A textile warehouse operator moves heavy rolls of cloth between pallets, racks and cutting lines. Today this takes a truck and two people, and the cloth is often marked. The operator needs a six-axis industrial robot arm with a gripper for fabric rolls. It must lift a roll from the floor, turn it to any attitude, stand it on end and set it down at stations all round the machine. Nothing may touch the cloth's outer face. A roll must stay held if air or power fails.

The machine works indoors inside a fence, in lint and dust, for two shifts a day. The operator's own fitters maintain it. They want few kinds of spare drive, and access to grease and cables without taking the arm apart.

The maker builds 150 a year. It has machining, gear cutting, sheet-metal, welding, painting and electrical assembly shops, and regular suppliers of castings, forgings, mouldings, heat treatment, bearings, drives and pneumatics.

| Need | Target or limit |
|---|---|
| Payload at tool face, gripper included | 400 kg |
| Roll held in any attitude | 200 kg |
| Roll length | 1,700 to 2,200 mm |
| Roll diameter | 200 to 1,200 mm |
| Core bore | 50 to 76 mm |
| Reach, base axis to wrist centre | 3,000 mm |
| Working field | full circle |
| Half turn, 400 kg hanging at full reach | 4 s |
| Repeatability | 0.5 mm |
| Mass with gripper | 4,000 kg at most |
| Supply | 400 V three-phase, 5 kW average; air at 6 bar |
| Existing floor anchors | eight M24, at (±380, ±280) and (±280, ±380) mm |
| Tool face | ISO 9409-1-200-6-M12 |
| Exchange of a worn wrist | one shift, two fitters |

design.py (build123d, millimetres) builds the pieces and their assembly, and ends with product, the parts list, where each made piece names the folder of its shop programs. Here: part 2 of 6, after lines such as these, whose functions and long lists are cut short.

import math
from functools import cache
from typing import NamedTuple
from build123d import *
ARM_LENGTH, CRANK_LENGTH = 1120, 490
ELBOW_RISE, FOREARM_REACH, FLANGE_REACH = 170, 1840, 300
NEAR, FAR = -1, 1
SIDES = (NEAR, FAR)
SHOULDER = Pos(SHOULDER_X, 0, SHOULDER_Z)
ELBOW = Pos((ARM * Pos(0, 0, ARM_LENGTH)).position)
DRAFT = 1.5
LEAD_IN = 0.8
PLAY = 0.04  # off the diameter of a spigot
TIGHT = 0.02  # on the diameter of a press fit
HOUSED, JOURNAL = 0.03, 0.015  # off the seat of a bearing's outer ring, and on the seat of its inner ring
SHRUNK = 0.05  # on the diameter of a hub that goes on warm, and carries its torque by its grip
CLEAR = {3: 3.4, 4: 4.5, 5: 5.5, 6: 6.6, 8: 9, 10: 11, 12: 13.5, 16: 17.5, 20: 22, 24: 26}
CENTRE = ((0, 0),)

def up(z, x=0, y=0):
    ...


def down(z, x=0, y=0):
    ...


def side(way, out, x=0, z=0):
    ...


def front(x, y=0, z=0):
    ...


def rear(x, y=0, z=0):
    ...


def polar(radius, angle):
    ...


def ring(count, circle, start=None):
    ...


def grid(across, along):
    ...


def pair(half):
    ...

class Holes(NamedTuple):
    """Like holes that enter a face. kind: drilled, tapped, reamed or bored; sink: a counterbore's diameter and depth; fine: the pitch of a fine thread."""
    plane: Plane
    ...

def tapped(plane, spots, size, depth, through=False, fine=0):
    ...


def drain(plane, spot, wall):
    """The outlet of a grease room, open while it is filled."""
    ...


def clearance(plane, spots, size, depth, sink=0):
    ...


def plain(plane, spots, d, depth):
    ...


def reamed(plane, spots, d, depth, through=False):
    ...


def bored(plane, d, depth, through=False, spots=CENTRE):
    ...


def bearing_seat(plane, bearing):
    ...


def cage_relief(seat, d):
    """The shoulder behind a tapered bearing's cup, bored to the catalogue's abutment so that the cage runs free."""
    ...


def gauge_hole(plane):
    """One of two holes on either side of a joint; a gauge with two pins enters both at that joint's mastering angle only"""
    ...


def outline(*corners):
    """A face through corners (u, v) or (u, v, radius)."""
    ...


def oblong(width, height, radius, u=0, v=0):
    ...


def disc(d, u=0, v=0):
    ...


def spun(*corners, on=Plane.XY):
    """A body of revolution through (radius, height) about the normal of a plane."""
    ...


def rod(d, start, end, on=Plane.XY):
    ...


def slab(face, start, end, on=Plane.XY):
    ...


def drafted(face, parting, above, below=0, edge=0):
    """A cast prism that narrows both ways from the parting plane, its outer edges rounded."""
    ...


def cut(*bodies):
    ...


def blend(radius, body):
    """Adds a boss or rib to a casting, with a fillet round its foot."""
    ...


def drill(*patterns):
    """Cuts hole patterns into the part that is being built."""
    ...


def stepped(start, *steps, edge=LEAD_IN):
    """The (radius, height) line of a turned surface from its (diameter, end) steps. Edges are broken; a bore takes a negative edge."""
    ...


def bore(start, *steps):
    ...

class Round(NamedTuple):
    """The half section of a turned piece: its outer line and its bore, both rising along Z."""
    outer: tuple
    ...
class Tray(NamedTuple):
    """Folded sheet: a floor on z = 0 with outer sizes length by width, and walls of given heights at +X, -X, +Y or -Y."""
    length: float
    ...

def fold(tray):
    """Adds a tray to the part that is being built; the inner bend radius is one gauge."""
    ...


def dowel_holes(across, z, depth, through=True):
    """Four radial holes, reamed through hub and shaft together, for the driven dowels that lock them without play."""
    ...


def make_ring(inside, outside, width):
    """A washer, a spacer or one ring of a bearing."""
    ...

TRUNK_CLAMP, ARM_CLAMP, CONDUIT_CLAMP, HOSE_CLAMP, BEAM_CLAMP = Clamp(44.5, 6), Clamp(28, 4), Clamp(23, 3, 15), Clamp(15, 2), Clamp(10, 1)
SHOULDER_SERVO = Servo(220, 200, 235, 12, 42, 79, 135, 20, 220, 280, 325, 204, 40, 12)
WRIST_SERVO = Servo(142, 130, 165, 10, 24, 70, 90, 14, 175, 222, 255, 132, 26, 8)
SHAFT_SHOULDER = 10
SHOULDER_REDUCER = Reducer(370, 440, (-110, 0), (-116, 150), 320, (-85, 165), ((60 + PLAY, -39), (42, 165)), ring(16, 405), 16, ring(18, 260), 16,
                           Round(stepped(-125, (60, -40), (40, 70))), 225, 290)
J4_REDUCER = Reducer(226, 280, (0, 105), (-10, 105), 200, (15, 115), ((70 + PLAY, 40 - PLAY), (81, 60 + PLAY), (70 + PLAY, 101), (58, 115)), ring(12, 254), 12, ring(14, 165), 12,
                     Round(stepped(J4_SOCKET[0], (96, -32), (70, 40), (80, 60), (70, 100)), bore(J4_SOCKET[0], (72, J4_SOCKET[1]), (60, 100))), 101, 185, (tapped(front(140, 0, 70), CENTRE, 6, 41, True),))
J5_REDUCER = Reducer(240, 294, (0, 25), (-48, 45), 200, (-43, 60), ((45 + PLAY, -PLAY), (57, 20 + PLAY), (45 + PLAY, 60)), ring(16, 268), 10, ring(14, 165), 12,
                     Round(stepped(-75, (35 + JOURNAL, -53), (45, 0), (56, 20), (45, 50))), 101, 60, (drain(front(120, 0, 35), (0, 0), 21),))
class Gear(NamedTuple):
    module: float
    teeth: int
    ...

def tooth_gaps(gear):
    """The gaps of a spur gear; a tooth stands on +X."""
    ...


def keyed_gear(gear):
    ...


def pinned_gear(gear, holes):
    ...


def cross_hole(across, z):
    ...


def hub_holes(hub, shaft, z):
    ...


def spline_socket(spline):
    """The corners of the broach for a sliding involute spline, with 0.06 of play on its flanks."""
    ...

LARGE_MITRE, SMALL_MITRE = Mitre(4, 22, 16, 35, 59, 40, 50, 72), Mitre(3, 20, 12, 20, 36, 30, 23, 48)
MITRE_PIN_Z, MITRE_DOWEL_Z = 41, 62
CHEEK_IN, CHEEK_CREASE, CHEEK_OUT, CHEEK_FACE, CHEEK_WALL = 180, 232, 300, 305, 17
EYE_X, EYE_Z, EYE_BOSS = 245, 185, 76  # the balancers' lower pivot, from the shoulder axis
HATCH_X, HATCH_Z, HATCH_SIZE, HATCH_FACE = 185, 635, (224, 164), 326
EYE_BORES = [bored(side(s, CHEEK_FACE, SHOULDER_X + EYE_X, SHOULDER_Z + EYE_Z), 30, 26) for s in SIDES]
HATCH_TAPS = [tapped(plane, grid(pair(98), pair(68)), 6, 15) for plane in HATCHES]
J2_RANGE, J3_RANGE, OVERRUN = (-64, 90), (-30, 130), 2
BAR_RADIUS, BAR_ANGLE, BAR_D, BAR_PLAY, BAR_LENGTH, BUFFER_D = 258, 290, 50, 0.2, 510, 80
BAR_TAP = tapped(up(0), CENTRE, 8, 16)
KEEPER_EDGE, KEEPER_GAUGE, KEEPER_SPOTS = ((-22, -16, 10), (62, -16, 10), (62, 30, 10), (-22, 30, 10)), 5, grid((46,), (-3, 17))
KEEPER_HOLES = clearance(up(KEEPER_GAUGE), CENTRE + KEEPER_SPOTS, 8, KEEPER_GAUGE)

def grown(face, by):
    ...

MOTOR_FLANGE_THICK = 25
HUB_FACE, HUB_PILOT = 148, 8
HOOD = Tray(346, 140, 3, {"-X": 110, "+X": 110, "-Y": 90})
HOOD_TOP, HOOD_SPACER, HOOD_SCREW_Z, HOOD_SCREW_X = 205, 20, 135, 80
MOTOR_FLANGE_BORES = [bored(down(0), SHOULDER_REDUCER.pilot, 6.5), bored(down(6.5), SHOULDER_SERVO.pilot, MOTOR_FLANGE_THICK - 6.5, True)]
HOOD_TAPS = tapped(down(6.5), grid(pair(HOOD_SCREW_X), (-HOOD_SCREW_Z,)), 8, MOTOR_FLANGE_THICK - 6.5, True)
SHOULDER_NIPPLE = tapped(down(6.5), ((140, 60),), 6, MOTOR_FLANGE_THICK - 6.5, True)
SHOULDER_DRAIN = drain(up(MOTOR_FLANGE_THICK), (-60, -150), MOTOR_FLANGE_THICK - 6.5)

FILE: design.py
MOTOR_FLANGE_HOLES = [clearance(down(0), SHOULDER_REDUCER.case_spots, 16, MOTOR_FLANGE_THICK), tapped(down(6.5), SHOULDER_SERVO.spots, 12, MOTOR_FLANGE_THICK - 6.5, True),
                      HOOD_TAPS, SHOULDER_NIPPLE, SHOULDER_DRAIN]
HOOD_HOLES = [clearance(side(NEAR, HOOD.width / 2, 0, HOOD_TOP - HOOD_SCREW_Z), grid(pair(HOOD_SCREW_X), (0,)), 8, HOOD.gauge)]
HATCH_GAUGE, HATCH_SPACER, GROMMET_HOLE, HATCH_CABLE = 3, (6.4, 10, 50), 32, 23
HATCH_DEPTH = HATCH_SPACER[2] + HATCH_GAUGE
HATCH = Tray(*HATCH_SIZE, HATCH_GAUGE, dict.fromkeys(("-X", "+X", "-Y", "+Y"), HATCH_DEPTH), 42)  # it goes on over the motor's cables, which leave by the notch
HATCH_OUTLET = front((HATCH.length - HATCH_GAUGE) / 2, 0, HATCH_DEPTH - HATCH.notch / 2)
HATCH_HOLES = [clearance(down(0), HATCH_TAPS[0].spots, 6, HATCH_GAUGE)]


def make_motor_flange():
    with BuildPart() as flange:
        extrude(disc(SHOULDER_REDUCER.outside), MOTOR_FLANGE_THICK)
        drill(*MOTOR_FLANGE_BORES, *MOTOR_FLANGE_HOLES)
    return flange.part


def make_motor_hood():
    with BuildPart() as hood:
        fold(HOOD)
        drill(*HOOD_HOLES)
    return hood.part


def make_hatch_cover():
    with BuildPart() as cover:
        fold(HATCH)
        drill(*HATCH_HOLES)
    return cover.part


@cache
def make_grommet(hole, cable):
    with BuildPart() as grommet:
        revolve(Round(stepped(-2, (hole + 3, 0), (hole, HATCH_GAUGE), (hole + 8, HATCH_GAUGE + 3), edge=0), bore(-2, (cable, HATCH_GAUGE + 3))).section())
    return grommet.part


def make_hatch_grommet():
    """A square split grommet, grooved on three sides for the cover's notch."""
    with BuildPart() as grommet:
        Box(HATCH.notch, HATCH.notch, HATCH_GAUGE)
        with Locations(*[(0, -2, z) for z in pair(HATCH_GAUGE / 2 + 2)]):
            Box(HATCH.notch + 8, HATCH.notch + 4, 4)
        Hole(HATCH_CABLE / 2)
    return grommet.part


def make_stop_bar():
    with BuildPart() as bar:
        extrude(disc(BAR_D - BAR_PLAY), -BAR_LENGTH)
        drill(BAR_TAP)
    return bar.part


def make_bar_keeper():
    with BuildPart() as keeper:
        extrude(outline(*KEEPER_EDGE), KEEPER_GAUGE)
        drill(KEEPER_HOLES)
    return keeper.part


DOG_EDGE, DOG_HALF = ((170, BUFFER_D / 2), (278, BUFFER_D / 2, 6), (272, 75, 14), (115, 140)), 24  # along and across the line from the axis to the bar


def stop_dogs(span, parting):
    """The two dogs of a hub that turns through this range."""
    return [drafted(Rot(0, 0, BAR_ANGLE + end + way * OVERRUN) * outline(*[(u, way * v, *r) for u, v, *r in DOG_EDGE]), parting, DOG_HALF, DOG_HALF) for end, way in zip(span, (-1, 1))]


# ---------------------------------------------------------------- lower arm: origin on the shoulder axis, Z toward the elbow
ARM_PARTING, ARM_WALL, ARM_HUB, ARM_HUB_BACK = -68, 16, 400, 10
ARM_ROWS = ((0, 0, 176, -138, -4), (140, 0, 164, -138, -4), (280, 0, 140, -138, 14), (420, 0, 125, -138, 82), (560, 0, 117, -138, 132),
            (700, 0, 111, -144, 144), (840, 0, 106, -156, 156), (980, 0, 102, -166, 166), (ARM_LENGTH, 0, 98, -168, 168))  # z, middle x, half depth, y from, y to
FORK_IN, FORK_FACE, FORK_EAR = 115, 175, 204
FORK_GAP = ((-160, 620), (0, 975, 60), (160, 850), (160, 1300), (-160, 1300))
CRANK_BEARING = (150, 190, 20)  # floats 1.5 along its axis: only the reducers locate arm and crank
ELBOW_BEARING = (65, 100, 27)
ARM_PILOT = bored(side(NEAR, HUB_FACE), SHOULDER_REDUCER.carrier, HUB_PILOT)
ARM_TAPS = tapped(side(NEAR, HUB_FACE - HUB_PILOT), SHOULDER_REDUCER.output_spots, 16, 36, True)
ARM_BEARING_SEAT = bearing_seat(side(FAR, ARM_HUB_BACK), CRANK_BEARING)
FORK_BORES = [bored(side(s, FORK_FACE, 0, ARM_LENGTH), 78, FORK_FACE - FORK_IN, True) for s in SIDES]
FORK_TAPS = [tapped(b.plane, ring(6, 118), 12, 24) for b in FORK_BORES]
ARM_GAUGE = gauge_hole(front(ARM_HUB / 2 - 1, -120))
ARM_LUG_X, ARM_LUG_Z, ARM_LUG_REACH, ARM_LUG_TOP = -123, 530, 220, 258  # carries the cable clamp; its reach and its top are from the parting
LUG_CLAMP = Plane(Pos(ARM_LUG_X, ARM_PARTING, ARM_LUG_Z) * Rot(0, 0, -DRAFT) * Pos(0, ARM_LUG_REACH, 0) * Rot(0, -90, 0))


def cast_section(z, x, half, y0, y1, parting, radius, wall=0):
    """A rounded section across Z whose flanks lean in from the parting."""
    half, y0, y1 = half - wall, y0 + wall, y1 - wall
    low, high = (half - abs(y - parting) * math.tan(math.radians(2 * DRAFT)) for y in (y0, y1))
    return up(z) * outline((x + half, parting), (x + high, y1, radius - wall), (x - high, y1, radius - wall), (x - half, parting), (x - low, y0, radius - wall), (x + low, y0, radius - wall))


def arm_skin():
    parting = side(NEAR, -ARM_PARTING)
    with BuildPart() as skin:
        loft([cast_section(*row, ARM_PARTING, 42) for row in ARM_ROWS])
        blend(8, drafted(disc(ARM_HUB), parting, HUB_FACE + ARM_PARTING, ARM_HUB_BACK - ARM_PARTING))
        blend(5, drafted(disc(FORK_EAR, 0, ARM_LENGTH), parting, FORK_FACE + ARM_PARTING, FORK_FACE - ARM_PARTING))
        blend(3, drafted(oblong(50, 48, 10, ARM_LUG_X + 25, ARM_LUG_Z), parting, 24, ARM_LUG_TOP))
        add(stop_dogs(J2_RANGE, parting))
    return skin.part


def arm_room():
    with BuildPart() as room:
        loft([cast_section(*row, ARM_PARTING, 42, ARM_WALL) for row in ARM_ROWS[:8]])
        cut(slab(grown(outline(*FORK_GAP), ARM_WALL + 2), -200, 200, Plane.XZ), rod(ARM_HUB - 70, HUB_FACE - HUB_PILOT - ARM_TAPS.depth, HUB_FACE, Plane.XZ))
        add(rod(ARM_HUB - 44, 22, HUB_FACE - HUB_PILOT - ARM_TAPS.depth, Plane.XZ))
        cut(rod(250, 0, 22, Plane.XZ))
        add([rod(176, -20, 30, Plane.XZ), rod(70, 800, 1000, up(0, 0, ARM_PARTING))])
    return room.part


def fork_gap():
    return slab(outline(*FORK_GAP), -FORK_IN, FORK_IN, Plane.XZ)


def make_lower_arm():
    with BuildPart() as arm:
        add(arm_skin())
        cut(arm_room())
        cut(fork_gap())
        drill(ARM_PILOT, ARM_TAPS, ARM_BEARING_SEAT, *FORK_BORES, *FORK_TAPS, ARM_CLAMP.holes(LUG_CLAMP), ARM_GAUGE)
    return arm.part


# ---------------------------------------------------------------- crank and counterweights: origin on the shoulder axis
CRANK_PARTING, CRANK_HUB, CRANK_HUB_BACK = 70, 380, 20
EAR_IN, EAR_OUT, EAR_FACE, EAR_BOSS = 44, 92, 100, 150
WEIGHT_FRONT, WEIGHT_BACK, WEIGHT_TOP, WEIGHT_CORNER, WEIGHT_HALF = -598, -1100, 190, 30, 380
WEIGHT_SLOPE, WEIGHT_SLANT = 28, 268
WEIGHT_KEEL = (WEIGHT_FRONT - polar(WEIGHT_SLANT, WEIGHT_SLOPE)[0], WEIGHT_CORNER - polar(WEIGHT_SLANT, WEIGHT_SLOPE)[1])
WEIGHT_SEAT = Plane(Pos(WEIGHT_FRONT, 0, WEIGHT_CORNER) * Rot(0, 180 - WEIGHT_SLOPE, 0))  # X runs down the slope, Z out of the counterweight
WEIGHT_PAD = 12
SHOE_START, SHOE_END, SHOE_THICK, SHOE_HALF, SHOE_STOCK = 20, 180, 45, 158, 9
SHOE_SPOTS = grid((55, 145), pair(128))
SHOE_FACE = Plane(WEIGHT_SEAT.offset(WEIGHT_PAD).location * Rot(180, 0, 0))
SHOE_HOLES = clearance(WEIGHT_SEAT.offset(WEIGHT_PAD + SHOE_THICK), SHOE_SPOTS, 20, SHOE_THICK, 7)
CRANK_WEB = ((-90, 150), (-320, 10, 120), (-480, 10), (-480, -98), (-330, -108, 200), (-60, -170))
CRANK_FORK = ((-335, 2, 20), (-420, 24, 60), (-570, 24, 10), (-735, -66, 10), (-715, -108, 14), (-335, -112, 20))
CRANK_SLOT = ((-365, 120), (-365, -86, 20), (-660, -86, 8), (-628, -30, 20), (-628, 120))
CRANK_PILOT = bored(side(FAR, HUB_FACE), SHOULDER_REDUCER.carrier, HUB_PILOT)
CRANK_TAPS = tapped(side(FAR, HUB_FACE - HUB_PILOT), SHOULDER_REDUCER.output_spots, 16, 36, True)
CRANK_GAUGE = gauge_hole(front(CRANK_HUB / 2 - 1, 120))
LINK_BEARING = (50, 80, 20)
EAR_BORES = [bored(side(s, EAR_FACE, -CRANK_LENGTH), 60, EAR_FACE - EAR_IN, True) for s in SIDES]
EAR_TAPS = [tapped(b.plane, ring(4, 96), 8, 18) for b in EAR_BORES]
CRANK_SPIGOT = Round(stepped(-ARM_HUB_BACK, (CRANK_BEARING[0], CRANK_BEARING[2] - ARM_HUB_BACK))[1:])


def crank_skin():
    parting = side(NEAR, -CRANK_PARTING)
    with BuildPart() as skin:
        add(drafted(disc(CRANK_HUB), parting, CRANK_PARTING - CRANK_HUB_BACK, HUB_FACE - CRANK_PARTING))
        blend(12, drafted(outline(*CRANK_WEB), parting, 25, 27, edge=8))
        blend(8, drafted(outline(*CRANK_FORK), parting, EAR_OUT + CRANK_PARTING, EAR_OUT - CRANK_PARTING, edge=5))
        blend(5, drafted(disc(EAR_BOSS, -CRANK_LENGTH), parting, EAR_FACE + CRANK_PARTING, EAR_FACE - CRANK_PARTING))
        add(drafted(disc(166), parting, CRANK_PARTING - ARM_HUB_BACK))
        add(stop_dogs(J3_RANGE, parting))
    return skin.part


def crank_shoe():
    """As cast, with stock on its face."""
    section = oblong(SHOE_END - SHOE_START, SHOE_THICK + SHOE_STOCK, 8, (SHOE_START + SHOE_END) / 2, (SHOE_THICK - SHOE_STOCK) / 2)
    return drafted(section, Plane(WEIGHT_SEAT.location * Pos(0, CRANK_PARTING, WEIGHT_PAD) * Rot(90, 0, 0)), SHOE_HALF + CRANK_PARTING, SHOE_HALF - CRANK_PARTING)


def crank_rooms():
    """The link's slot, and the ring and the middle that are cored out of the hub."""
    floor = HUB_FACE - HUB_PILOT - CRANK_TAPS.depth
    return [slab(outline(*CRANK_SLOT), -EAR_IN, EAR_IN, Plane.XZ), spun((84, 12), (88, floor, 10), (156, floor, 10), (162, 12), on=side(FAR, 0)), rod(110, -floor, 20, Plane.XZ)]


def make_crank():
    with BuildPart() as crank:
        add(crank_skin())
        add(crank_shoe())
        add(spun((0, -ARM_HUB_BACK), (CRANK_BEARING[0] / 2, -ARM_HUB_BACK), *CRANK_SPIGOT.outer[1:], (0, CRANK_SPIGOT.outer[-1][1]), on=Plane.XZ))
        cut(*crank_rooms(), slab(oblong(SHOE_END - SHOE_START + 20, 400, 5, (SHOE_START + SHOE_END) / 2), 0, 2 * SHOE_STOCK, SHOE_FACE))
        drill(CRANK_PILOT, CRANK_TAPS, *EAR_BORES, *EAR_TAPS, SHOE_HOLES, CRANK_GAUGE)
    return crank.part


WEIGHT_EDGE = ((WEIGHT_FRONT, WEIGHT_TOP, 14), (WEIGHT_BACK, WEIGHT_TOP, 8), (WEIGHT_BACK, WEIGHT_CORNER + 10, 8), (*WEIGHT_KEEL, 30), (WEIGHT_FRONT, WEIGHT_CORNER, 14))
WEIGHT_WALL = 46  # cored, since the foundry pours no wall over 60
LINK_NOTCH = ((-590, -20), (-1045, 200), (-590, 200))  # the link lies in it when the elbow folds, and lands on its floor 2 degrees past the parallelogram's limit
WEIGHT_TAPS = tapped(WEIGHT_SEAT.offset(WEIGHT_PAD), SHOE_SPOTS, 20, 38)
TIE_Z, TIE_SPOTS, WEIGHT_WINDOWS = 108, grid(pair(70), (0,)), pair(225)
TIE_TAPS = tapped(rear(WEIGHT_BACK, 0, TIE_Z), TIE_SPOTS, 24, WEIGHT_WALL, True)
WEIGHT_LIFT_TAPS = [tapped(side(s, WEIGHT_HALF - 0.5, -710, 5), CENTRE, 16, 27) for s in SIDES]  # for lifting eyes
PLATE_THICK, PLATE_PITCH, PLATE_COUNT, PLATE_POCKET = 80, 190, 3, 28
PLATE_TOP, PLATE_HEEL, PLATE_TIP = 184, 30, -98
PLATE_PANEL = (2 * WEIGHT_HALF - 40, 196, 20, 0, 68)  # a pocket that keeps the wall under 60
PLATE_HOLES = plain(front(0, 0, TIE_Z), TIE_SPOTS, 25, PLATE_THICK - PLATE_POCKET)
WEIGHT_SPACER = (30, 70, PLATE_PITCH - PLATE_THICK + PLATE_POCKET)
TIE_NUT_X = WEIGHT_BACK - (PLATE_COUNT - 1) * PLATE_PITCH - PLATE_THICK + PLATE_POCKET


def weight_skin():
    """As cast, with stock on its rear face and its seat."""
    with BuildPart() as skin:
        add(drafted(outline(*[(x, y, r) for x, r, ys in ((WEIGHT_BACK - 5.5, 10, (1, -1)), (WEIGHT_FRONT + 4, 26, (-1, 1))) for y in (k * (WEIGHT_HALF + 4) for k in ys)]), down(WEIGHT_TOP), 300))
        cut(slab(outline((WEIGHT_BACK - 20, WEIGHT_CORNER + 20), (*WEIGHT_KEEL, 30), tuple((WEIGHT_SEAT * Pos(-30, 0, 0)).position)[::2], (-560, -400), (WEIGHT_BACK - 20, -400)), -400, 400, Plane.XZ))
        loft([WEIGHT_SEAT.offset(z) * oblong(SHOE_END - SHOE_START + 24 - 1.4 * z, 2 * SHOE_HALF + 24 - 1.4 * z, 26 - 0.7 * z, (SHOE_START + SHOE_END) / 2) for z in (-2, WEIGHT_PAD + 3)])
    return skin.part


def weight_room():
    with BuildPart() as room:
        add(slab(grown(grown(outline(*[c[:2] for c in WEIGHT_EDGE]), -WEIGHT_WALL - 8), 8), WEIGHT_WALL - WEIGHT_HALF, WEIGHT_HALF - WEIGHT_WALL, Plane.XZ))
        cut(slab(grown(outline(*LINK_NOTCH), 24), -EAR_IN - 24, EAR_IN + 24, Plane.XZ))
        add([slab(oblong(160, 64, 24, y, TIE_Z), WEIGHT_BACK - 10, WEIGHT_BACK + 60, Plane.YZ) for y in WEIGHT_WINDOWS])
    return room.part


def link_notch():
    return slab(outline(*LINK_NOTCH), -EAR_IN, EAR_IN, Plane.XZ)


def make_counterweight():
    with BuildPart() as weight:
        add(weight_skin())
        cut(weight_room(), link_notch(), rod(1000, 0, 10, rear(WEIGHT_BACK)), rod(600, 0, 10, WEIGHT_TAPS.plane))
        drill(WEIGHT_TAPS, TIE_TAPS, *WEIGHT_LIFT_TAPS)
    return weight.part


def plate_skin():
    """Front face on x = 0."""
    with BuildPart() as plate:
        add(drafted(oblong(2 * WEIGHT_HALF, PLATE_TOP - PLATE_TIP, 14, 0, (PLATE_TOP + PLATE_TIP) / 2), front(-PLATE_THICK), PLATE_THICK, edge=6))
        cut(slab(outline((6 - PLATE_THICK, PLATE_TIP - 1), (1, PLATE_HEEL), (1, PLATE_TIP - 1)), -400, 400, Plane.XZ))
    return plate.part


def plate_pocket():
    with BuildPart() as pocket:
        extrude(front(-PLATE_THICK) * oblong(*PLATE_PANEL), PLATE_POCKET, taper=10)
    return pocket.part


def make_weight_plate():
    with BuildPart() as plate:
        add(plate_skin())
        cut(plate_pocket())
        drill(PLATE_HOLES)
    return plate.part


def make_weight_spacer():
    return make_ring(*WEIGHT_SPACER)


# ---------------------------------------------------------------- link and pivot pins
LINK_ROWS = ((0, 0, 54), (190, -16, 56), (380, -40, 56), (560, -44, 54), (750, -31, 50), (940, -15, 47), (ARM_LENGTH, 0, 45))  # z, middle x, half width
LINK_HALF, LINK_FACE, LINK_BOSS = 27, 38, 132
LINK_SEATS = [bearing_seat(side(s, LINK_FACE, 0, z), LINK_BEARING) for z in (0, ARM_LENGTH) for s in SIDES]
LINK_CORE, LINK_RELIEFS = 64, [cage_relief(seat, 72) for seat in LINK_SEATS]
SHIM = 1  # under each pin's flange; its gauge is chosen to preload the tapered bearings
LINK_SHIM, ELBOW_SHIM = (EAR_BORES[0].d + 1, 128), (FORK_BORES[0].d + 1, 146)
LINK_PIN = Round(stepped(LINK_FACE - LINK_BEARING[2] - EAR_FACE, (LINK_BEARING[0] + JOURNAL, LINK_FACE - EAR_FACE), (EAR_BORES[0].d - PLAY, SHIM), (LINK_SHIM[1], 14)))
LINK_PIN_HOLES = [clearance(up(14), EAR_TAPS[0].spots, 8, 14 - SHIM, 8)]
PIN_NIPPLE = tapped(up(14), CENTRE, 6, 8)
PIN_GREASE_WAY = Holes(down(LINK_PIN.outer[0][1]), CENTRE, 8.5, 1 - LINK_PIN.outer[0][1])
BALANCER_Y, EYE_BEARING = 330, (30, 62, 16)
EYE_SHOULDER, EYE_END = BALANCER_Y - EYE_BEARING[2] / 2, BALANCER_Y + EYE_BEARING[2] / 2 - 0.5
EYE_JOURNAL = EYE_BEARING[0] - JOURNAL  # g6: the balancer slides onto both pins at once, and end washers clamp its rings
ELBOW_FACE = 110
ELBOW_PIN = Round(stepped(ELBOW_FACE - ELBOW_BEARING[2] - FORK_FACE, (ELBOW_BEARING[0] + JOURNAL, ELBOW_FACE - FORK_FACE), (FORK_BORES[0].d - PLAY, SHIM), (ELBOW_SHIM[1], 16),
                          (60, 135), (38, EYE_SHOULDER - FORK_FACE), (EYE_JOURNAL, EYE_END - FORK_FACE)))
ELBOW_PIN_HOLES = [clearance(up(16), FORK_TAPS[0].spots, 12, 16 - SHIM), tapped(up(EYE_END - FORK_FACE), CENTRE, 12, 22)]
EYE_PIN = Round(stepped(-25, (EYE_BORES[0].d - PLAY, 0), (58, 7), (38, EYE_SHOULDER - CHEEK_FACE), (EYE_JOURNAL, EYE_END - CHEEK_FACE)),
                stepped(-25, (CLEAR[12], EYE_END - CHEEK_FACE), edge=0))


def link_skin():
    with BuildPart() as skin:
        loft([cast_section(*row, -LINK_HALF, LINK_HALF, 0, 16) for row in LINK_ROWS])
        blend(8, [drafted(disc(LINK_BOSS, 0, z), Plane.XZ, LINK_FACE, LINK_FACE) for z in (0, ARM_LENGTH)])
    return skin.part


def make_link():
    with BuildPart() as link:
        add(link_skin())
        cut(*[rod(LINK_CORE, -LINK_FACE, LINK_FACE, side(NEAR, 0, 0, z)) for z in (0, ARM_LENGTH)])
        drill(*LINK_SEATS, *LINK_RELIEFS)
    return link.part


def make_link_pin():
    with BuildPart() as pin:
        revolve(LINK_PIN.section())
        drill(*LINK_PIN_HOLES, PIN_NIPPLE, PIN_GREASE_WAY)
    return pin.part


def make_elbow_pin():
    with BuildPart() as pin:
        revolve(ELBOW_PIN.section())
        drill(*ELBOW_PIN_HOLES)
    return pin.part


def pin_shim(inside, outside, taps):
    with BuildPart() as shim:
        add(make_ring(inside, outside, SHIM))
        drill(clearance(up(SHIM), taps.spots, taps.d, SHIM))
    return shim.part


def make_link_pin_shim():
    return pin_shim(*LINK_SHIM, EAR_TAPS[0])


def make_elbow_pin_shim():
    return pin_shim(*ELBOW_SHIM, FORK_TAPS[0])


def make_eye_pin():
    with BuildPart() as pin:
        revolve(EYE_PIN.section())
    return pin.part


# ---------------------------------------------------------------- spring balancers: origin on the elbow pin, -Z toward the eye
EYE = SHOULDER * Pos(EYE_X, 0, EYE_Z)
BALANCER_WAY = ELBOW.position - EYE.position
BALANCER_SPAN = BALANCER_WAY.length
BALANCERS = [ELBOW * Pos(0, s * BALANCER_Y, 0) * Rot(0, math.degrees(math.atan2(BALANCER_WAY.X, BALANCER_WAY.Z)), 0) * Rot(0, 0, 90 + 90 * s) for s in SIDES]
CAN_D, CAN_BORE, CAN_TOP, CAN_END, CAN_RIM = 190, 178, -62, -712, 220
LUG_FOOT, LUG_HALF = -40, 15
CAN_HEAD = Round((*stepped(CAN_TOP - 6, (CAN_BORE - 0.4, CAN_TOP), edge=0), (CAN_D / 2, CAN_TOP), (CAN_D / 2, CAN_TOP + 6), (CAN_D / 2 - 8, LUG_FOOT - 6), (CAN_D / 2 - 26, LUG_FOOT)))
LUG_EDGE = ((-56, LUG_FOOT), (56, LUG_FOOT), (56, -18, 10), (36, 44, 30), (-36, 44, 30), (-56, -18, 10))
LUG_TAPS = tapped(down(LUG_FOOT), grid(pair(43), (0,)), 10, 16)
CAN_HEAD_HOLES = clearance(down(CAN_TOP - 6), LUG_TAPS.spots, 10, LUG_FOOT - CAN_TOP + 6, 11)
EYE_SEATS = [bored(side(NEAR, LUG_HALF), EYE_BEARING[1] - HOUSED, LUG_HALF + EYE_BEARING[2] / 2), plain(side(NEAR, -EYE_BEARING[2] / 2), CENTRE, 54, LUG_HALF - EYE_BEARING[2] / 2)]
CAN_FLANGE = Round(stepped(CAN_END, (CAN_RIM, CAN_END + 24)), bore(CAN_END, (CAN_D + 0.4, CAN_END + 24)))
CAN_TAPS = tapped(down(CAN_END), ring(6, 205), 6, 12)
ROD_D, ROD_START, ROD_END, EYE_SHANK, PISTON_THICK, PISTON_HUB = 20, 44, 742, 68, 18, 8
THICK_WASHER = (13, 35, 5)  # DIN 6340, for M12
ROD_NUT = 10  # thin nuts lock the eye and the piston on the rod
ROD_THREADS = (EYE_SHANK - ROD_START + ROD_NUT + 3, PISTON_THICK + ROD_NUT + 3)
SPRING_SEAT = CAN_END + 3
CAN_CAP = Round(stepped(CAN_END - 16, (CAN_RIM, CAN_END), (CAN_BORE - 0.4, SPRING_SEAT)), bore(CAN_END - 16, (28, SPRING_SEAT)))
CAN_CAP_HOLES = clearance(down(CAN_END - 16), CAN_TAPS.spots, 6, 16, 6)
GUIDE_BUSH = Round(stepped(CAN_END - 16, (28 + 4 * TIGHT, SPRING_SEAT), (34, CAN_END + 12), edge=0.5), bore(CAN_END - 16, (ROD_D + 0.15, CAN_END + 12)))
PISTON = Round(stepped(0, (102, PISTON_HUB), (CAN_BORE - 1, PISTON_THICK)))  # its hub centres the inner spring
PISTON_TAP = tapped(up(PISTON_THICK), CENTRE, ROD_D, PISTON_THICK, True)
ROD_EYE_EDGE = ((20, EYE_SHANK), (-20, EYE_SHANK), (-44, 22, 30), (-44, -44, 43), (44, -44, 43), (44, 22, 30))
ROD_EYE_TAP = tapped(up(EYE_SHANK), CENTRE, ROD_D, 44, True)
# The springs pull the lower arm toward their eyes, which stand 53 degrees forward: together with 1,900 N m at the rear end of J2 and 660 N m at its front end, where gravity asks most.
# Between upright and 53 degrees they add to a load that is smaller than at the ends. A stroke of 476 leaves no room for thicker wire, so the drive of J2 is sized to hold the arm without them.
# Each can holds three springs of alternate hand, one inside the other, and is closed in a press: outside diameter, wire, active coils and free length
SPRINGS = {"Balancer spring": (170, 10, 8, 720), "Middle balancer spring": (144, 8.5, 10, 780), "Inner balancer spring": (119, 7, 12.5, 830)}
SPRING_WIRE = "oil-tempered chrome-silicon wire EN 10270-2 VDSiCr, 1670 MPa"  # stress-relieved and shot-peened after coiling
PISTON_Z = ROD_END - PISTON_THICK - BALANCER_SPAN
SPRING_LENGTH = PISTON_Z + PISTON_HUB - SPRING_SEAT
RATING_PLATE, WARNING_PLATE, LABEL_GAUGE = (110, 90, -600), (60, 135, -378), 0.8  # on the near can: width, height and place


def make_balancer_can():
    with BuildPart() as can:
        with BuildSketch(up(CAN_END)):
            Circle(CAN_D / 2)
            Circle(CAN_BORE / 2, mode=Mode.SUBTRACT)
        extrude(amount=CAN_TOP - CAN_END)
    return can.part


def make_balancer_head():
    with BuildPart() as head:
        revolve(CAN_HEAD.section())
        drill(CAN_HEAD_HOLES)
    return head.part


def make_balancer_lug():
    with BuildPart() as lug:
        extrude(Plane.XZ * outline(*LUG_EDGE), LUG_HALF, both=True)
        drill(*EYE_SEATS, LUG_TAPS)
    return lug.part


def make_balancer_flange():
    with BuildPart() as flange:
        revolve(CAN_FLANGE.section())
        drill(CAN_TAPS)
    return flange.part


def make_balancer_cap():
    with BuildPart() as cap:
        revolve(CAN_CAP.section())
        drill(CAN_CAP_HOLES)
    return cap.part


def make_guide_bush():
    with BuildPart() as bush:
        revolve(GUIDE_BUSH.section())
    return bush.part


def make_balancer_piston():
    with BuildPart() as piston:
        revolve(PISTON.section())
        drill(PISTON_TAP)
    return piston.part


def make_balancer_rod():
    with BuildPart() as bar:
        extrude(up(ROD_START) * disc(ROD_D), ROD_END - ROD_START)
    return bar.part


def make_rod_eye():
    with BuildPart() as eye:
        extrude(Plane.XZ * outline(*ROD_EYE_EDGE), LUG_HALF, both=True)
        drill(*EYE_SEATS, ROD_EYE_TAP)
    return eye.part


def spring_tube(name):
    outside, wire, *_ = SPRINGS[name]
    return make_ring(outside - 2 * wire, outside, SPRING_LENGTH)


def make_balancer_spring():
    return spring_tube("Balancer spring")


def make_middle_balancer_spring():
    return spring_tube("Middle balancer spring")


def make_inner_balancer_spring():
    return spring_tube("Inner balancer spring")


def make_can_plate(width, height, z):
    with BuildPart() as plate:
        add(up(z - height) * make_ring(CAN_D, CAN_D + 2 * LABEL_GAUGE, 2 * height))
        extrude(Plane.XZ * oblong(width, height, 5, 0, z), CAN_D, mode=Mode.INTERSECT)
    return plate.part


# ---------------------------------------------------------------- elbow housing: origin on the elbow axis
CASE_BACK, CASE_FRONT, CASE_HALF, FOREARM_ROOT, ROOT_FLANGE = -65, 75, 260, 82, 290
CASE_EDGE = ((100, 44, 20), (226, 127, 26), (CASE_HALF, 250, 20), (CASE_HALF, 384, 14), (0, 404))  # y, z of one half
CASE_ROOM = ((40, 62, 30), (90, 100, 10), (96, 127, 10), (209, 141, 12), (242, 254, 20), (242, 368, 14), (0, 388))
CASE_ROOM_X = (-45, 57)
ELBOW_BARREL, ELBOW_CORE, EAR_ROOM = 166, 84, 110
TAIL_EDGE = ((0, 60), (-210, 60, 100), (-300, 76, 100), (-520, 66, 30), (-520, -70, 30), (-370, -92, 150), (-200, -66, 150), (0, -80))
TAIL_SLOT = ((-600, 120), (-400, 120), (-385, 48, 10), (-100, 38, 20), (-100, -140), (-600, -140))
TAIL_ROOM_HALF = 66
FOLD_ANGLE, FOLD_LUG_FACE = 30, 126  # a lug on the tail lands flat on the fork, 2 degrees past the parallelogram's stretched limit
FOLD_LUG = ((-140, 99.5, 6), (-275, 103.5, 10), (-250, 190, 16), (-175, 155, 16))  # along and across the lower arm at that angle
WRIST_CENTRES = 150
MOTOR_ANGLES = {"J4": 90, "J5": 165, "J6": 15}  # about the forearm, from +Y
MOTOR_SEATS = {axis: rear(CASE_BACK, polar(WRIST_CENTRES, a)[0], ELBOW_RISE + polar(WRIST_CENTRES, a)[1]) for axis, a in MOTOR_ANGLES.items()}
MOTOR_BORES = [bored(plane, WRIST_SERVO.pilot, CASE_ROOM_X[0] - CASE_BACK, True) for plane in MOTOR_SEATS.values()]
MOTOR_TAPS = [tapped(plane, WRIST_SERVO.spots, WRIST_SERVO.screw, CASE_ROOM_X[0] - CASE_BACK, True) for plane in MOTOR_SEATS.values()]
ELBOW_SEATS = [bearing_seat(side(s, ELBOW_FACE), ELBOW_BEARING) for s in SIDES]
ELBOW_RELIEFS = [cage_relief(seat, 90) for seat in ELBOW_SEATS]
ROOT_BORE = bored(front(FOREARM_ROOT, 0, ELBOW_RISE), 212, FOREARM_ROOT - CASE_ROOM_X[1], True)
ROOT_TAPS = tapped(ROOT_BORE.plane, ring(12, 252, -75), 16, 23)
CASE_NIPPLE = tapped(rear(CASE_BACK, -170, 335), CENTRE, 6, CASE_ROOM_X[0] - CASE_BACK, True)
CASE_DRAIN = drain(rear(CASE_BACK, 0, 152), (0, 0), CASE_ROOM_X[0] - CASE_BACK)
TAIL_POST_X, TAIL_POST_Z, TAIL_POST_FACE = -300, 20, 186
ELBOW_CLAMP = side(FAR, TAIL_POST_FACE, TAIL_POST_X, TAIL_POST_Z)
CASE_CLAMP = Plane((CASE_BACK, 200, 362), (0, 0, 1), (-1, 0, 0))


def both_halves(half):
    return outline(*half, *[(-y, *rest) for y, *rest in half[-2::-1]])


def ear_rooms():
    """Where the fork of the lower arm passes under the gear case."""
    return [slab(outline((s * (ELBOW_FACE - 4), 0), (s * (ELBOW_FACE - 4), EAR_ROOM, 8), (s * 300, EAR_ROOM + 5), (s * 300, 0)), -110, 110, Plane.YZ) for s in SIDES]


def elbow_skin():
    with BuildPart() as case:
        add(slab(both_halves(CASE_EDGE), CASE_BACK, CASE_FRONT, Plane.YZ))
        lean = 300 * math.tan(math.radians(DRAFT))
        cut(slab(outline((CASE_FRONT, 0), (CASE_FRONT - lean, 300), (100, 300), (100, -300), (CASE_FRONT - lean, -300)), 0, 500))
        split(bisect_by=Plane.XZ)
        fillet(case.faces().sort_by(Axis.X)[-1].edges().filter_by(lambda edge: abs(edge.center().Y) > 1), 3)
        mirror(about=Plane.XZ)
        add(spun((0, 10), (ROOT_FLANGE / 2 - 24, 10), (ROOT_FLANGE / 2, 36), (ROOT_FLANGE / 2, FOREARM_ROOT), (0, FOREARM_ROOT), on=front(0, 0, ELBOW_RISE)))
        cut(*ear_rooms())
    with BuildPart() as skin:
        add(drafted(outline(*TAIL_EDGE), Plane.XZ, EAR_OUT, EAR_OUT, edge=12))
        blend(5, drafted(disc(EAR_BOSS + 12, -CRANK_LENGTH), Plane.XZ, EAR_FACE, EAR_FACE))
        blend(4, drafted(oblong(34, 76, 8), side(FAR, EAR_IN, TAIL_POST_X, TAIL_POST_Z), TAIL_POST_FACE - EAR_IN))
        blend(4, drafted(Rot(0, 0, FOLD_ANGLE) * outline(*FOLD_LUG), side(NEAR, EAR_OUT - 2), FOLD_LUG_FACE - EAR_OUT + 2))
        blend(8, drafted(disc(ELBOW_BARREL), Plane.XZ, ELBOW_FACE, ELBOW_FACE))
        add(case.part)
    return skin.part


def case_room():
    return slab(both_halves(CASE_ROOM), *CASE_ROOM_X, Plane.YZ) - [seat * rod(32, -36, 0) for seat in ROOT_TAPS.seats()]


def tail_slot():
    with BuildPart() as slot:
        add(slab(outline(*TAIL_SLOT), -EAR_IN, EAR_IN, Plane.XZ))
        add(slab(oblong(300, 176, 20, -252, -52), -TAIL_ROOM_HALF, TAIL_ROOM_HALF, Plane.XZ))
    return slot.part


def make_elbow_housing():
    with BuildPart() as housing:
        add(elbow_skin())
        cut(case_room(), tail_slot(), rod(ELBOW_CORE, -ELBOW_FACE, ELBOW_FACE, Plane.XZ))
        drill(*ELBOW_SEATS, *ELBOW_RELIEFS, *EAR_BORES, *EAR_TAPS, ROOT_BORE, ROOT_TAPS, *MOTOR_BORES, *MOTOR_TAPS, CASE_NIPPLE, CASE_DRAIN, ARM_CLAMP.holes(ELBOW_CLAMP), HOSE_CLAMP.holes(CASE_CLAMP))
    return housing.part


# ---------------------------------------------------------------- forearm: origin on its axis, above the elbow
FOREARM_D, FOREARM_BORE = 200, 174
J4_FACE = FOREARM_REACH - 400
NOSE_JOINT, NOSE_SPIGOT = J4_FACE - 135, 6  # the nose is a casting of its own, since no machine takes the whole forearm on end
ROOT_SPIGOT = FOREARM_ROOT - 10
ROOT_BEARING, ROOT_CORE = (50, 80, 16), 62
FOREARM_EDGE = ((0, FOREARM_ROOT), (ROOT_FLANGE / 2 - 6, FOREARM_ROOT), (ROOT_FLANGE / 2, FOREARM_ROOT + 4), (ROOT_FLANGE / 2, FOREARM_ROOT + 24, 4), (106, FOREARM_ROOT + 36, 8), (FOREARM_D / 2, 470, 200),
                (FOREARM_D / 2 - 2, NOSE_JOINT), (0, NOSE_JOINT))
NOSE_EDGE = ((0, NOSE_JOINT), (FOREARM_D / 2 - 2, NOSE_JOINT), (FOREARM_D / 2, J4_FACE - 70, 60), (112, J4_FACE - 34, 10), (J4_REDUCER.outside / 2 - 1, J4_FACE - 24, 4), (J4_REDUCER.outside / 2, J4_FACE), (0, J4_FACE))
RIB_END, RIB_THICK, RIB_LEVELS = 470, 16, ((0, 140, 96), (61, 126, 72), (-61, 126, 72))  # height, reach at the root and at the end
BOX_X, SADDLE_PITCH, SADDLE_TOP, SADDLE_HALF = 620, 220, 112, 92
SADDLE_X = BOX_X + 28
SADDLE_TAPS = tapped(up(SADDLE_TOP, SADDLE_X), grid(pair(SADDLE_PITCH / 2), pair(68)), 8, 16)
ROOT_HOLES = clearance(front(FOREARM_ROOT + 36), ROOT_TAPS.spots, 16, 36, 11)
ROOT_SEAT = bearing_seat(rear(ROOT_SPIGOT), ROOT_BEARING)
ROOT_SEAL = (50, 72, 8)  # shuts the elbow's gear case off from the forearm
ROOT_SEAL_SEAT = bored(ROOT_SEAT.plane.offset(-ROOT_SEAT.depth), ROOT_SEAL[1], ROOT_SEAL[2] + 2)
JOINT_PILOT = bored(front(NOSE_JOINT), 110, NOSE_SPIGOT + 1)
JOINT_TAPS = tapped(JOINT_PILOT.plane, ring(16, 148), 12, 30, True)
JOINT_HOLES = clearance(front(NOSE_JOINT + 26), JOINT_TAPS.spots, 12, 26, 4)
NOSE_PILOT = bored(front(J4_FACE), J4_REDUCER.pilot, 10.5)
NOSE_HOLES = clearance(rear(J4_FACE - 35), J4_REDUCER.case_spots, 12, 35, 11)
JOINT_DOWELS = [reamed(face(NOSE_JOINT, 0, -87), CENTRE, 10, 13) for face in (front, rear)]  # a diamond pin clocks the nose; its 16 screws at 65 kN grip with 11,500 N m
NOSE_SEAL, NOSE_NEEDLE, NOSE_CORE = (50, 80, 8), (50 + PLAY, 58, 20), 48  # the seal shuts the grease room of J4 off from the forearm

NOSE_SEATS = [bored(rear(NOSE_JOINT - NOSE_SPIGOT), *NOSE_SEAL[1:]), bored(rear(NOSE_JOINT - NOSE_SPIGOT + NOSE_SEAL[2]), NOSE_NEEDLE[1] - HOUSED, 22, True)]
NOSE_DRAIN = drain(down(-99.5, NOSE_JOINT + 45), (0, 0), 14)
NOSE_GAUGE = gauge_hole(up(J4_REDUCER.outside / 2, J4_FACE - 12))


def forearm_skin():
    with BuildPart() as skin:
        add(spun(*FOREARM_EDGE, on=front(0)))
        for z, root, end in RIB_LEVELS:
            loft([front(x, 0, z) * outline((-reach, -5, 4), (0, -12), (reach, -5, 4), (reach, 5, 4), (0, 12), (-reach, 5, 4)) for x, reach in ((FOREARM_ROOT + 20, root), (RIB_END, end))])
        blend(5, drafted(outline((FOREARM_ROOT + 20, -140), (RIB_END, -96), (RIB_END, 96), (FOREARM_ROOT + 20, 140)), Plane.XZ, RIB_THICK / 2, RIB_THICK / 2, edge=4))
        blend(12, [spun((0, -15), (98, -15), (104, -9, 3), (104, 9, 3), (98, 15), (0, 15), on=front(SADDLE_X + x)) for x in pair(SADDLE_PITCH / 2)])
        add(drafted(oblong(190, 60, 10, 718, -82), Plane.XZ, 66, 66, edge=6))
    return skin.part


def saddles(stock=0):
    """Two pads for the equipment box."""
    plan = outline((0, -SADDLE_HALF), (13, -SADDLE_HALF, 6), (17, 0), (13, SADDLE_HALF, 6), (-13, SADDLE_HALF, 6), (-17, 0), (-13, -SADDLE_HALF, 6))
    return [slab(plan, 20, SADDLE_TOP + stock, up(0, SADDLE_X + x)) for x in pair(SADDLE_PITCH / 2)]


def forearm_room():
    return spun((0, ROOT_SPIGOT - 10), (ROOT_CORE / 2, ROOT_SPIGOT - 10), (ROOT_CORE / 2, FOREARM_ROOT + 21), (FOREARM_BORE / 2, FOREARM_ROOT + 21, 12),
                (FOREARM_BORE / 2 - 1, NOSE_JOINT - 30, 5), (50, NOSE_JOINT - 30), (50, NOSE_JOINT + 10), (0, NOSE_JOINT + 10), on=front(0))


def make_forearm():
    with BuildPart() as forearm:
        add(forearm_skin())
        add(saddles())
        add(spun((0, ROOT_SPIGOT), *stepped(ROOT_SPIGOT, (ROOT_BORE.d - PLAY, FOREARM_ROOT + 2)), (0, FOREARM_ROOT + 2), on=front(0)))
        cut(forearm_room())
        drill(ROOT_SEAT, ROOT_SEAL_SEAT, ROOT_HOLES, JOINT_PILOT, JOINT_TAPS, JOINT_DOWELS[0], SADDLE_TAPS)
    return forearm.part


def nose_skin():
    return spun(*NOSE_EDGE, on=front(0))


def nose_room():
    return spun((0, NOSE_JOINT - 20), (NOSE_CORE / 2, NOSE_JOINT - 20), (NOSE_CORE / 2, NOSE_JOINT + 24), (86, NOSE_JOINT + 24, 2), (87, J4_FACE - 60, 60), (98, J4_FACE - 20, 20), (98, J4_FACE + 10), (0, J4_FACE + 10), on=front(0))


def make_forearm_nose():
    with BuildPart() as nose:
        add(nose_skin())
        add(spun((0, NOSE_JOINT - NOSE_SPIGOT), *stepped(NOSE_JOINT - NOSE_SPIGOT, (JOINT_PILOT.d - PLAY, NOSE_JOINT + 2)), (0, NOSE_JOINT + 2), on=front(0)))
        cut(nose_room())
        drill(NOSE_PILOT, NOSE_HOLES, JOINT_HOLES, JOINT_DOWELS[1], *NOSE_SEATS, NOSE_DRAIN, NOSE_GAUGE)
    return nose.part


# ---------------------------------------------------------------- wrist drive in the forearm: Z along it, from the elbow
PINION_START = CASE_BACK + SHAFT_SHOULDER
PINIONS = {axis: Gear(2.5, 40, (x - 1, x + 19), WRIST_SERVO.shaft - TIGHT, 40, (PINION_START, max(x + 19, CASE_BACK + WRIST_SERVO.shaft_length))) for axis, x in (("J4", 25), ("J5", -7), ("J6", -39))}
# Three long shafts stay in the forearm. Each ends in a sliding spline, so the wrist with its reducer comes off after twelve screws, and no length of a long shaft reaches a bevel gear.
SHAFTS = {"J4": (41, 50, 25, J4_FACE - 44), "J5": (25, 35, -7, J4_FACE - 16), "J6": (0, 20, -39, J4_FACE + 8)}  # bore, outside, from, to
THRUST_WASHER, OUTER_WASHER, WASHER_GAP = (20.2, 32, 1.5), (35.2, 50, 1.5), 2  # the hubs are set against a feeler before they are reamed and pinned
SHAFTS |= {"J5 stub": (25, 35 + JOURNAL, J4_FACE + 58, FOREARM_REACH - SMALL_MITRE.back - THRUST_WASHER[2] - 0.1), "J6 stub": (0, 20, J4_FACE + 13, FOREARM_REACH - 24)}
MIDDLE_START, INNER_START = SHAFTS["J4"][3] + WASHER_GAP, SHAFTS["J5"][3] + WASHER_GAP
# Both ends of a long shaft are ground down for their hubs, so that seals and needles pass clear over the pin holes and climb a ramp to their tracks.
# The hubs grip with 200 N m or more, against a peak of 105 N m. With its pins drawn, each comes off with a puller.
HUB_SEATS = {"J4": (49.6, 62, SHAFTS["J4"][3] - 54), "J5": (34.6, 23, MIDDLE_START), "J6": (19.6, -9, INNER_START)}  # diameter, the end of the gear, the start of the coupling
END_LEAD, STUB_LEAD, RAMP = 0.3, 0.25, 4  # the lead-ins at the ends of the long shafts and of the stubs, and the length of any lead-in for each millimetre that it rises
SHAFT_GEARS = {axis: Gear(2.5, 80, (SHAFTS[axis][2], SHAFTS[axis][2] + 18), HUB_SEATS[axis][0] - SHRUNK, hub, (SHAFTS[axis][2], HUB_SEATS[axis][1])) for axis, hub in (("J4", 72), ("J5", 58), ("J6", 36))}
OUTER_SPLINE = Gear(2, 38, (SHAFTS["J4"][3] - 28, SHAFTS["J4"][3]), HUB_SEATS["J4"][0] - SHRUNK, 70, (HUB_SEATS["J4"][2], SHAFTS["J4"][3]))
STUB_SPLINES = {stub: Gear(0.8, teeth, (SHAFTS[stub][2], SHAFTS[stub][2] + length), SHAFTS[stub][0], neck, (SHAFTS[stub][2], SHAFTS[stub][2] + length + 13))
                for stub, teeth, length, neck in (("J5 stub", 41, 26, 30.5), ("J6 stub", 22, 22, 15.5))}  # the hob runs out in the neck
SOCKETS = {"J5 stub": (J4_FACE + 56, J4_FACE + 84), "J6 stub": (J4_FACE + 12, J4_FACE + 36)}
COUPLING_HUBS = {"J4": OUTER_SPLINE.hub, "J5": 56, "J6": 32}
COUPLINGS = {stub: Round(stepped(HUB_SEATS[axis][2], (COUPLING_HUBS[axis], SOCKETS[stub][1])), bore(HUB_SEATS[axis][2], (HUB_SEATS[axis][0] - SHRUNK, SOCKETS[stub][0]), (minor, SOCKETS[stub][1])))
             for axis, stub, minor in (("J5", "J5 stub", 31.2), ("J6", "J6 stub", 16))}
HUB_FIXING, COUPLING_FIXING = {"J4": 53, "J5": 17, "J6": -15}, {"J4": OUTER_SPLINE.ends[0] + 12, "J5": MIDDLE_START + 13, "J6": INNER_START + 11}


def pin_holes(axis, across, z):
    """Dowel holes at a hollow shaft, a cross hole at the solid one."""
    return [cross_hole(across, z)] if axis == "J6" else hub_holes(across, min(HUB_SEATS[axis][0], across - 10), z)


GEAR_HOLES = {axis: pin_holes(axis, gear.hub, HUB_FIXING[axis]) for axis, gear in SHAFT_GEARS.items()}
COUPLING_HOLES = {axis: pin_holes(axis, hub, COUPLING_FIXING[axis]) for axis, hub in COUPLING_HUBS.items()}
SHAFT_HOLES = {**{axis: pin_holes(axis, seat, HUB_FIXING[axis]) + pin_holes(axis, seat, COUPLING_FIXING[axis]) for axis, (seat, *_) in HUB_SEATS.items()},
               "J5 stub": dowel_holes(LARGE_MITRE.bore, FOREARM_REACH - MITRE_DOWEL_Z, 6), "J6 stub": [cross_hole(SMALL_MITRE.bore, FOREARM_REACH - MITRE_PIN_Z)]}
OUTER_NEEDLE, INNER_NEEDLE = (35 + PLAY, 42, 20), (20 + PLAY, 26, 16)
# The bearing, and the depth of its seat's floor from each end. In the long shafts it lies beyond the hubs' grip.
NEEDLE_SEATS = {"J4": (OUTER_NEEDLE, 62, 78), "J5": (INNER_NEEDLE, 50, 46), "J5 stub": (INNER_NEEDLE, 18, 34)}
THRUST_COLLAR = Round(stepped(-9, (30, 0), edge=0.5), bore(-9, (20 - 3 * TIGHT, 0)))  # pressed on against a feeler of 0.1
STEADY_X, STEADY_BUSH = 880, Round(stepped(0, (24.6, 30), edge=0.5), bore(0, (20 + PLAY, 30)))  # keeps the inner shaft from whirling; slid on by hand, and set with retaining compound


def make_j4_pinion():
    return keyed_gear(PINIONS["J4"])


def make_j5_pinion():
    return keyed_gear(PINIONS["J5"])


def make_j6_pinion():
    return keyed_gear(PINIONS["J6"])


def make_j4_shaft_gear():
    return pinned_gear(SHAFT_GEARS["J4"], GEAR_HOLES["J4"])


def make_j5_shaft_gear():
    return pinned_gear(SHAFT_GEARS["J5"], GEAR_HOLES["J5"])


def make_j6_shaft_gear():
    return pinned_gear(SHAFT_GEARS["J6"], GEAR_HOLES["J6"])


def needle_seats(axis):
    """The ground lengths of a hollow shaft's bore: diameter, from and to."""
    (bearing, behind, ahead), (*_, start, end) = NEEDLE_SEATS[axis], SHAFTS[axis]
    return [(bearing[1] - HOUSED, start, start + behind), (bearing[1] - HOUSED, end - ahead, end)]


def shaft_ends(axis):
    """The (radius, height) lines of a shaft's rear end and of its front end."""
    _, outside, start, end = SHAFTS[axis]
    if axis in HUB_SEATS:
        seat, gear, sleeve = HUB_SEATS[axis]
        r, ramp = seat / 2, RAMP * (outside - seat) / 2
        return (((r - END_LEAD, start), (r, start + RAMP * END_LEAD), (r, gear), (outside / 2, gear + ramp)),
                ((outside / 2, sleeve - ramp), (r, sleeve), (r, end - RAMP * END_LEAD), (r - END_LEAD, end)))
    r, back, lead = (outside + SHRUNK * (axis == "J6 stub")) / 2, FOREARM_REACH - SMALL_MITRE.back, STUB_LEAD
    return ((outside / 2, start),), ((outside / 2, back - 1), (r, back)) * (axis == "J6 stub") + ((r, end - RAMP * lead), (r - lead, end))


def drive_shaft(axis):
    (inside, _, start, _), (rear_end, front_end), hollow = SHAFTS[axis], shaft_ends(axis), ()
    if inside:
        (seat, _, first), (_, second, end) = needle_seats(axis)
        hollow = stepped(start, (seat, first), (inside, second), (seat, end), edge=0)
    with BuildPart() as shaft:
        revolve(Round(rear_end + front_end, hollow).section())
        drill(*SHAFT_HOLES[axis])
    return shaft.part


def splined(shaft, spline):
    """A stub shaft with its spline and the neck behind it."""
    (start, end), tip = spline.face, spline.tip / 2
    with BuildPart() as stub:
        add(shaft)
        cut(spun((tip - LEAD_IN, start), (tip, start + LEAD_IN), (tip, end), (spline.hub / 2, end), (spline.hub / 2, spline.ends[1]), (tip + 5, spline.ends[1]), (tip + 5, start)))
        cut(*tooth_gaps(spline))
    return stub.part


def coupling(axis):
    stub = f"{axis} stub"
    with BuildPart() as sleeve:
        revolve(COUPLINGS[stub].section())
        drill(*COUPLING_HOLES[axis])
        cut(slab(outline(*spline_socket(STUB_SPLINES[stub])), *SOCKETS[stub]))
    return sleeve.part


def make_outer_shaft():
    return drive_shaft("J4")


def make_middle_shaft():
    return drive_shaft("J5")


def make_inner_shaft():
    return drive_shaft("J6")


def make_middle_stub():
    return splined(drive_shaft("J5 stub"), STUB_SPLINES["J5 stub"])


def make_inner_stub():
    return splined(drive_shaft("J6 stub"), STUB_SPLINES["J6 stub"])


def make_outer_coupling():
    return pinned_gear(OUTER_SPLINE, COUPLING_HOLES["J4"])


def make_middle_coupling():
    return coupling("J5")


def make_inner_coupling():
    return coupling("J6")


def make_thrust_collar():
    with BuildPart() as collar:
        revolve(THRUST_COLLAR.section())
    return collar.part


def make_shaft_seal(inside, outside, width):
    """Its lip, toward -Z, faces the grease."""
    lip, rim = inside / 2, outside / 2 + 2 * TIGHT
    with BuildPart() as seal:
        revolve(Plane.XZ * outline((lip, 1), (lip, 3), (lip + 2, width), (rim, width), (rim, 0), (rim - 2, 0), (rim - 2, width - 2), (lip + 3, width - 2), (lip + 3, 1)))
    return seal.part


def make_steady_bush():
    with BuildPart() as bush:
        revolve(STEADY_BUSH.section())
    return bush.part


# ---------------------------------------------------------------- wrist: origin at its centre
WRIST_SEAT = J4_FACE + J4_REDUCER.faces[1] - FOREARM_REACH
WRIST_BACK = WRIST_SEAT - HUB_PILOT
J5_FACE, TRUNNION_END, J6_FACE, SIDE_GEAR_CENTRES = 125, 140, 215, 140
WRIST_NECK = ((0, WRIST_BACK), (135, WRIST_BACK), (135, -266, 24), (106, -232, 60), (78, -204, 40), (62, -130, 200), (62, 0), (0, 0))
SUPPORT_BEARING, CROSS_BEARING, SLEEVE_BEARING = (110, 140, 16), (30, 72, 19), (35, 62, 14)
TRUNNION_SEAL, TRUNNION_D, TRUNNION_START = (120, 140, 12), 125, 100  # the seal lies between the support bearing and the open air
TRUNNION = stepped(TRUNNION_START - 2, (SUPPORT_BEARING[0], TRUNNION_END))
SUPPORT_START = TRUNNION_END - SUPPORT_BEARING[2]
# A hardened sleeve, shrunk on, is the seal's track and the bearing's shoulder
SEAL_SLEEVE = Round((*stepped(TRUNNION_START, (TRUNNION_SEAL[0], SUPPORT_START - 3), edge=0), (TRUNNION_SEAL[0] / 2 - 1.5, SUPPORT_START)), bore(TRUNNION_START, (SUPPORT_BEARING[0] - SHRUNK, SUPPORT_START)))
WRIST_DRUM = ((0, -J5_FACE), (147, -J5_FACE), (147, -58, 10), (85, -49, 8), (85, 56, 20), (TRUNNION_D / 2, 74, 12), (TRUNNION_D / 2, TRUNNION_START), (0, TRUNNION_START))
# A cross shaft's outer rings slide in their bore. A wave washer on its floor presses the stack against a shim under the retainer, whose gauge sets the backlash of the mitre gears.
CROSS_FLOOR, WAVE_ROOM, WAVE_WASHER, CROSS_SHIM = 52, 2, (62, 71.5, 0.5, 2.4), (56, 71.8, 1)
CROSS_START, CROSS_END = CROSS_FLOOR + WAVE_ROOM, TRUNNION_END - CROSS_SHIM[2]
WRIST_PILOT = bored(rear(WRIST_BACK), J4_REDUCER.carrier, HUB_PILOT)
SLEEVE_START, SLEEVE_FLANGE = WRIST_SEAT + 1, 10  # the flange has screws of its own, and lies 1 clear of the carrier, which bears on the housing alone
SLEEVE_SEAT = SLEEVE_START + SLEEVE_FLANGE
SLEEVE_BORES = [bored(rear(WRIST_SEAT), 130, SLEEVE_SEAT - WRIST_SEAT), bored(rear(SLEEVE_SEAT), 98, WRIST_SEAT + 44 - SLEEVE_SEAT, True)]
SLEEVE_TAPS = tapped(rear(SLEEVE_SEAT), ring(4, 113), 5, 14)
SLEEVE_HOLES = clearance(down(SLEEVE_START), SLEEVE_TAPS.spots, 5, SLEEVE_FLANGE, 5.5)
WRIST_TAPS = tapped(rear(WRIST_SEAT), J4_REDUCER.output_spots, 12, 24)
J5_BORE = bored(side(NEAR, J5_FACE), J5_REDUCER.pilot, 49)
J5_TAPS = tapped(J5_BORE.plane, J5_REDUCER.case_spots, 10, 24)
CROSS_BORES = [[bored(side(FAR, TRUNNION_END, 0, z), CROSS_BEARING[1], TRUNNION_END - CROSS_FLOOR)] for z in (0, -SIDE_GEAR_CENTRES)]
CROSS_CORE = 66
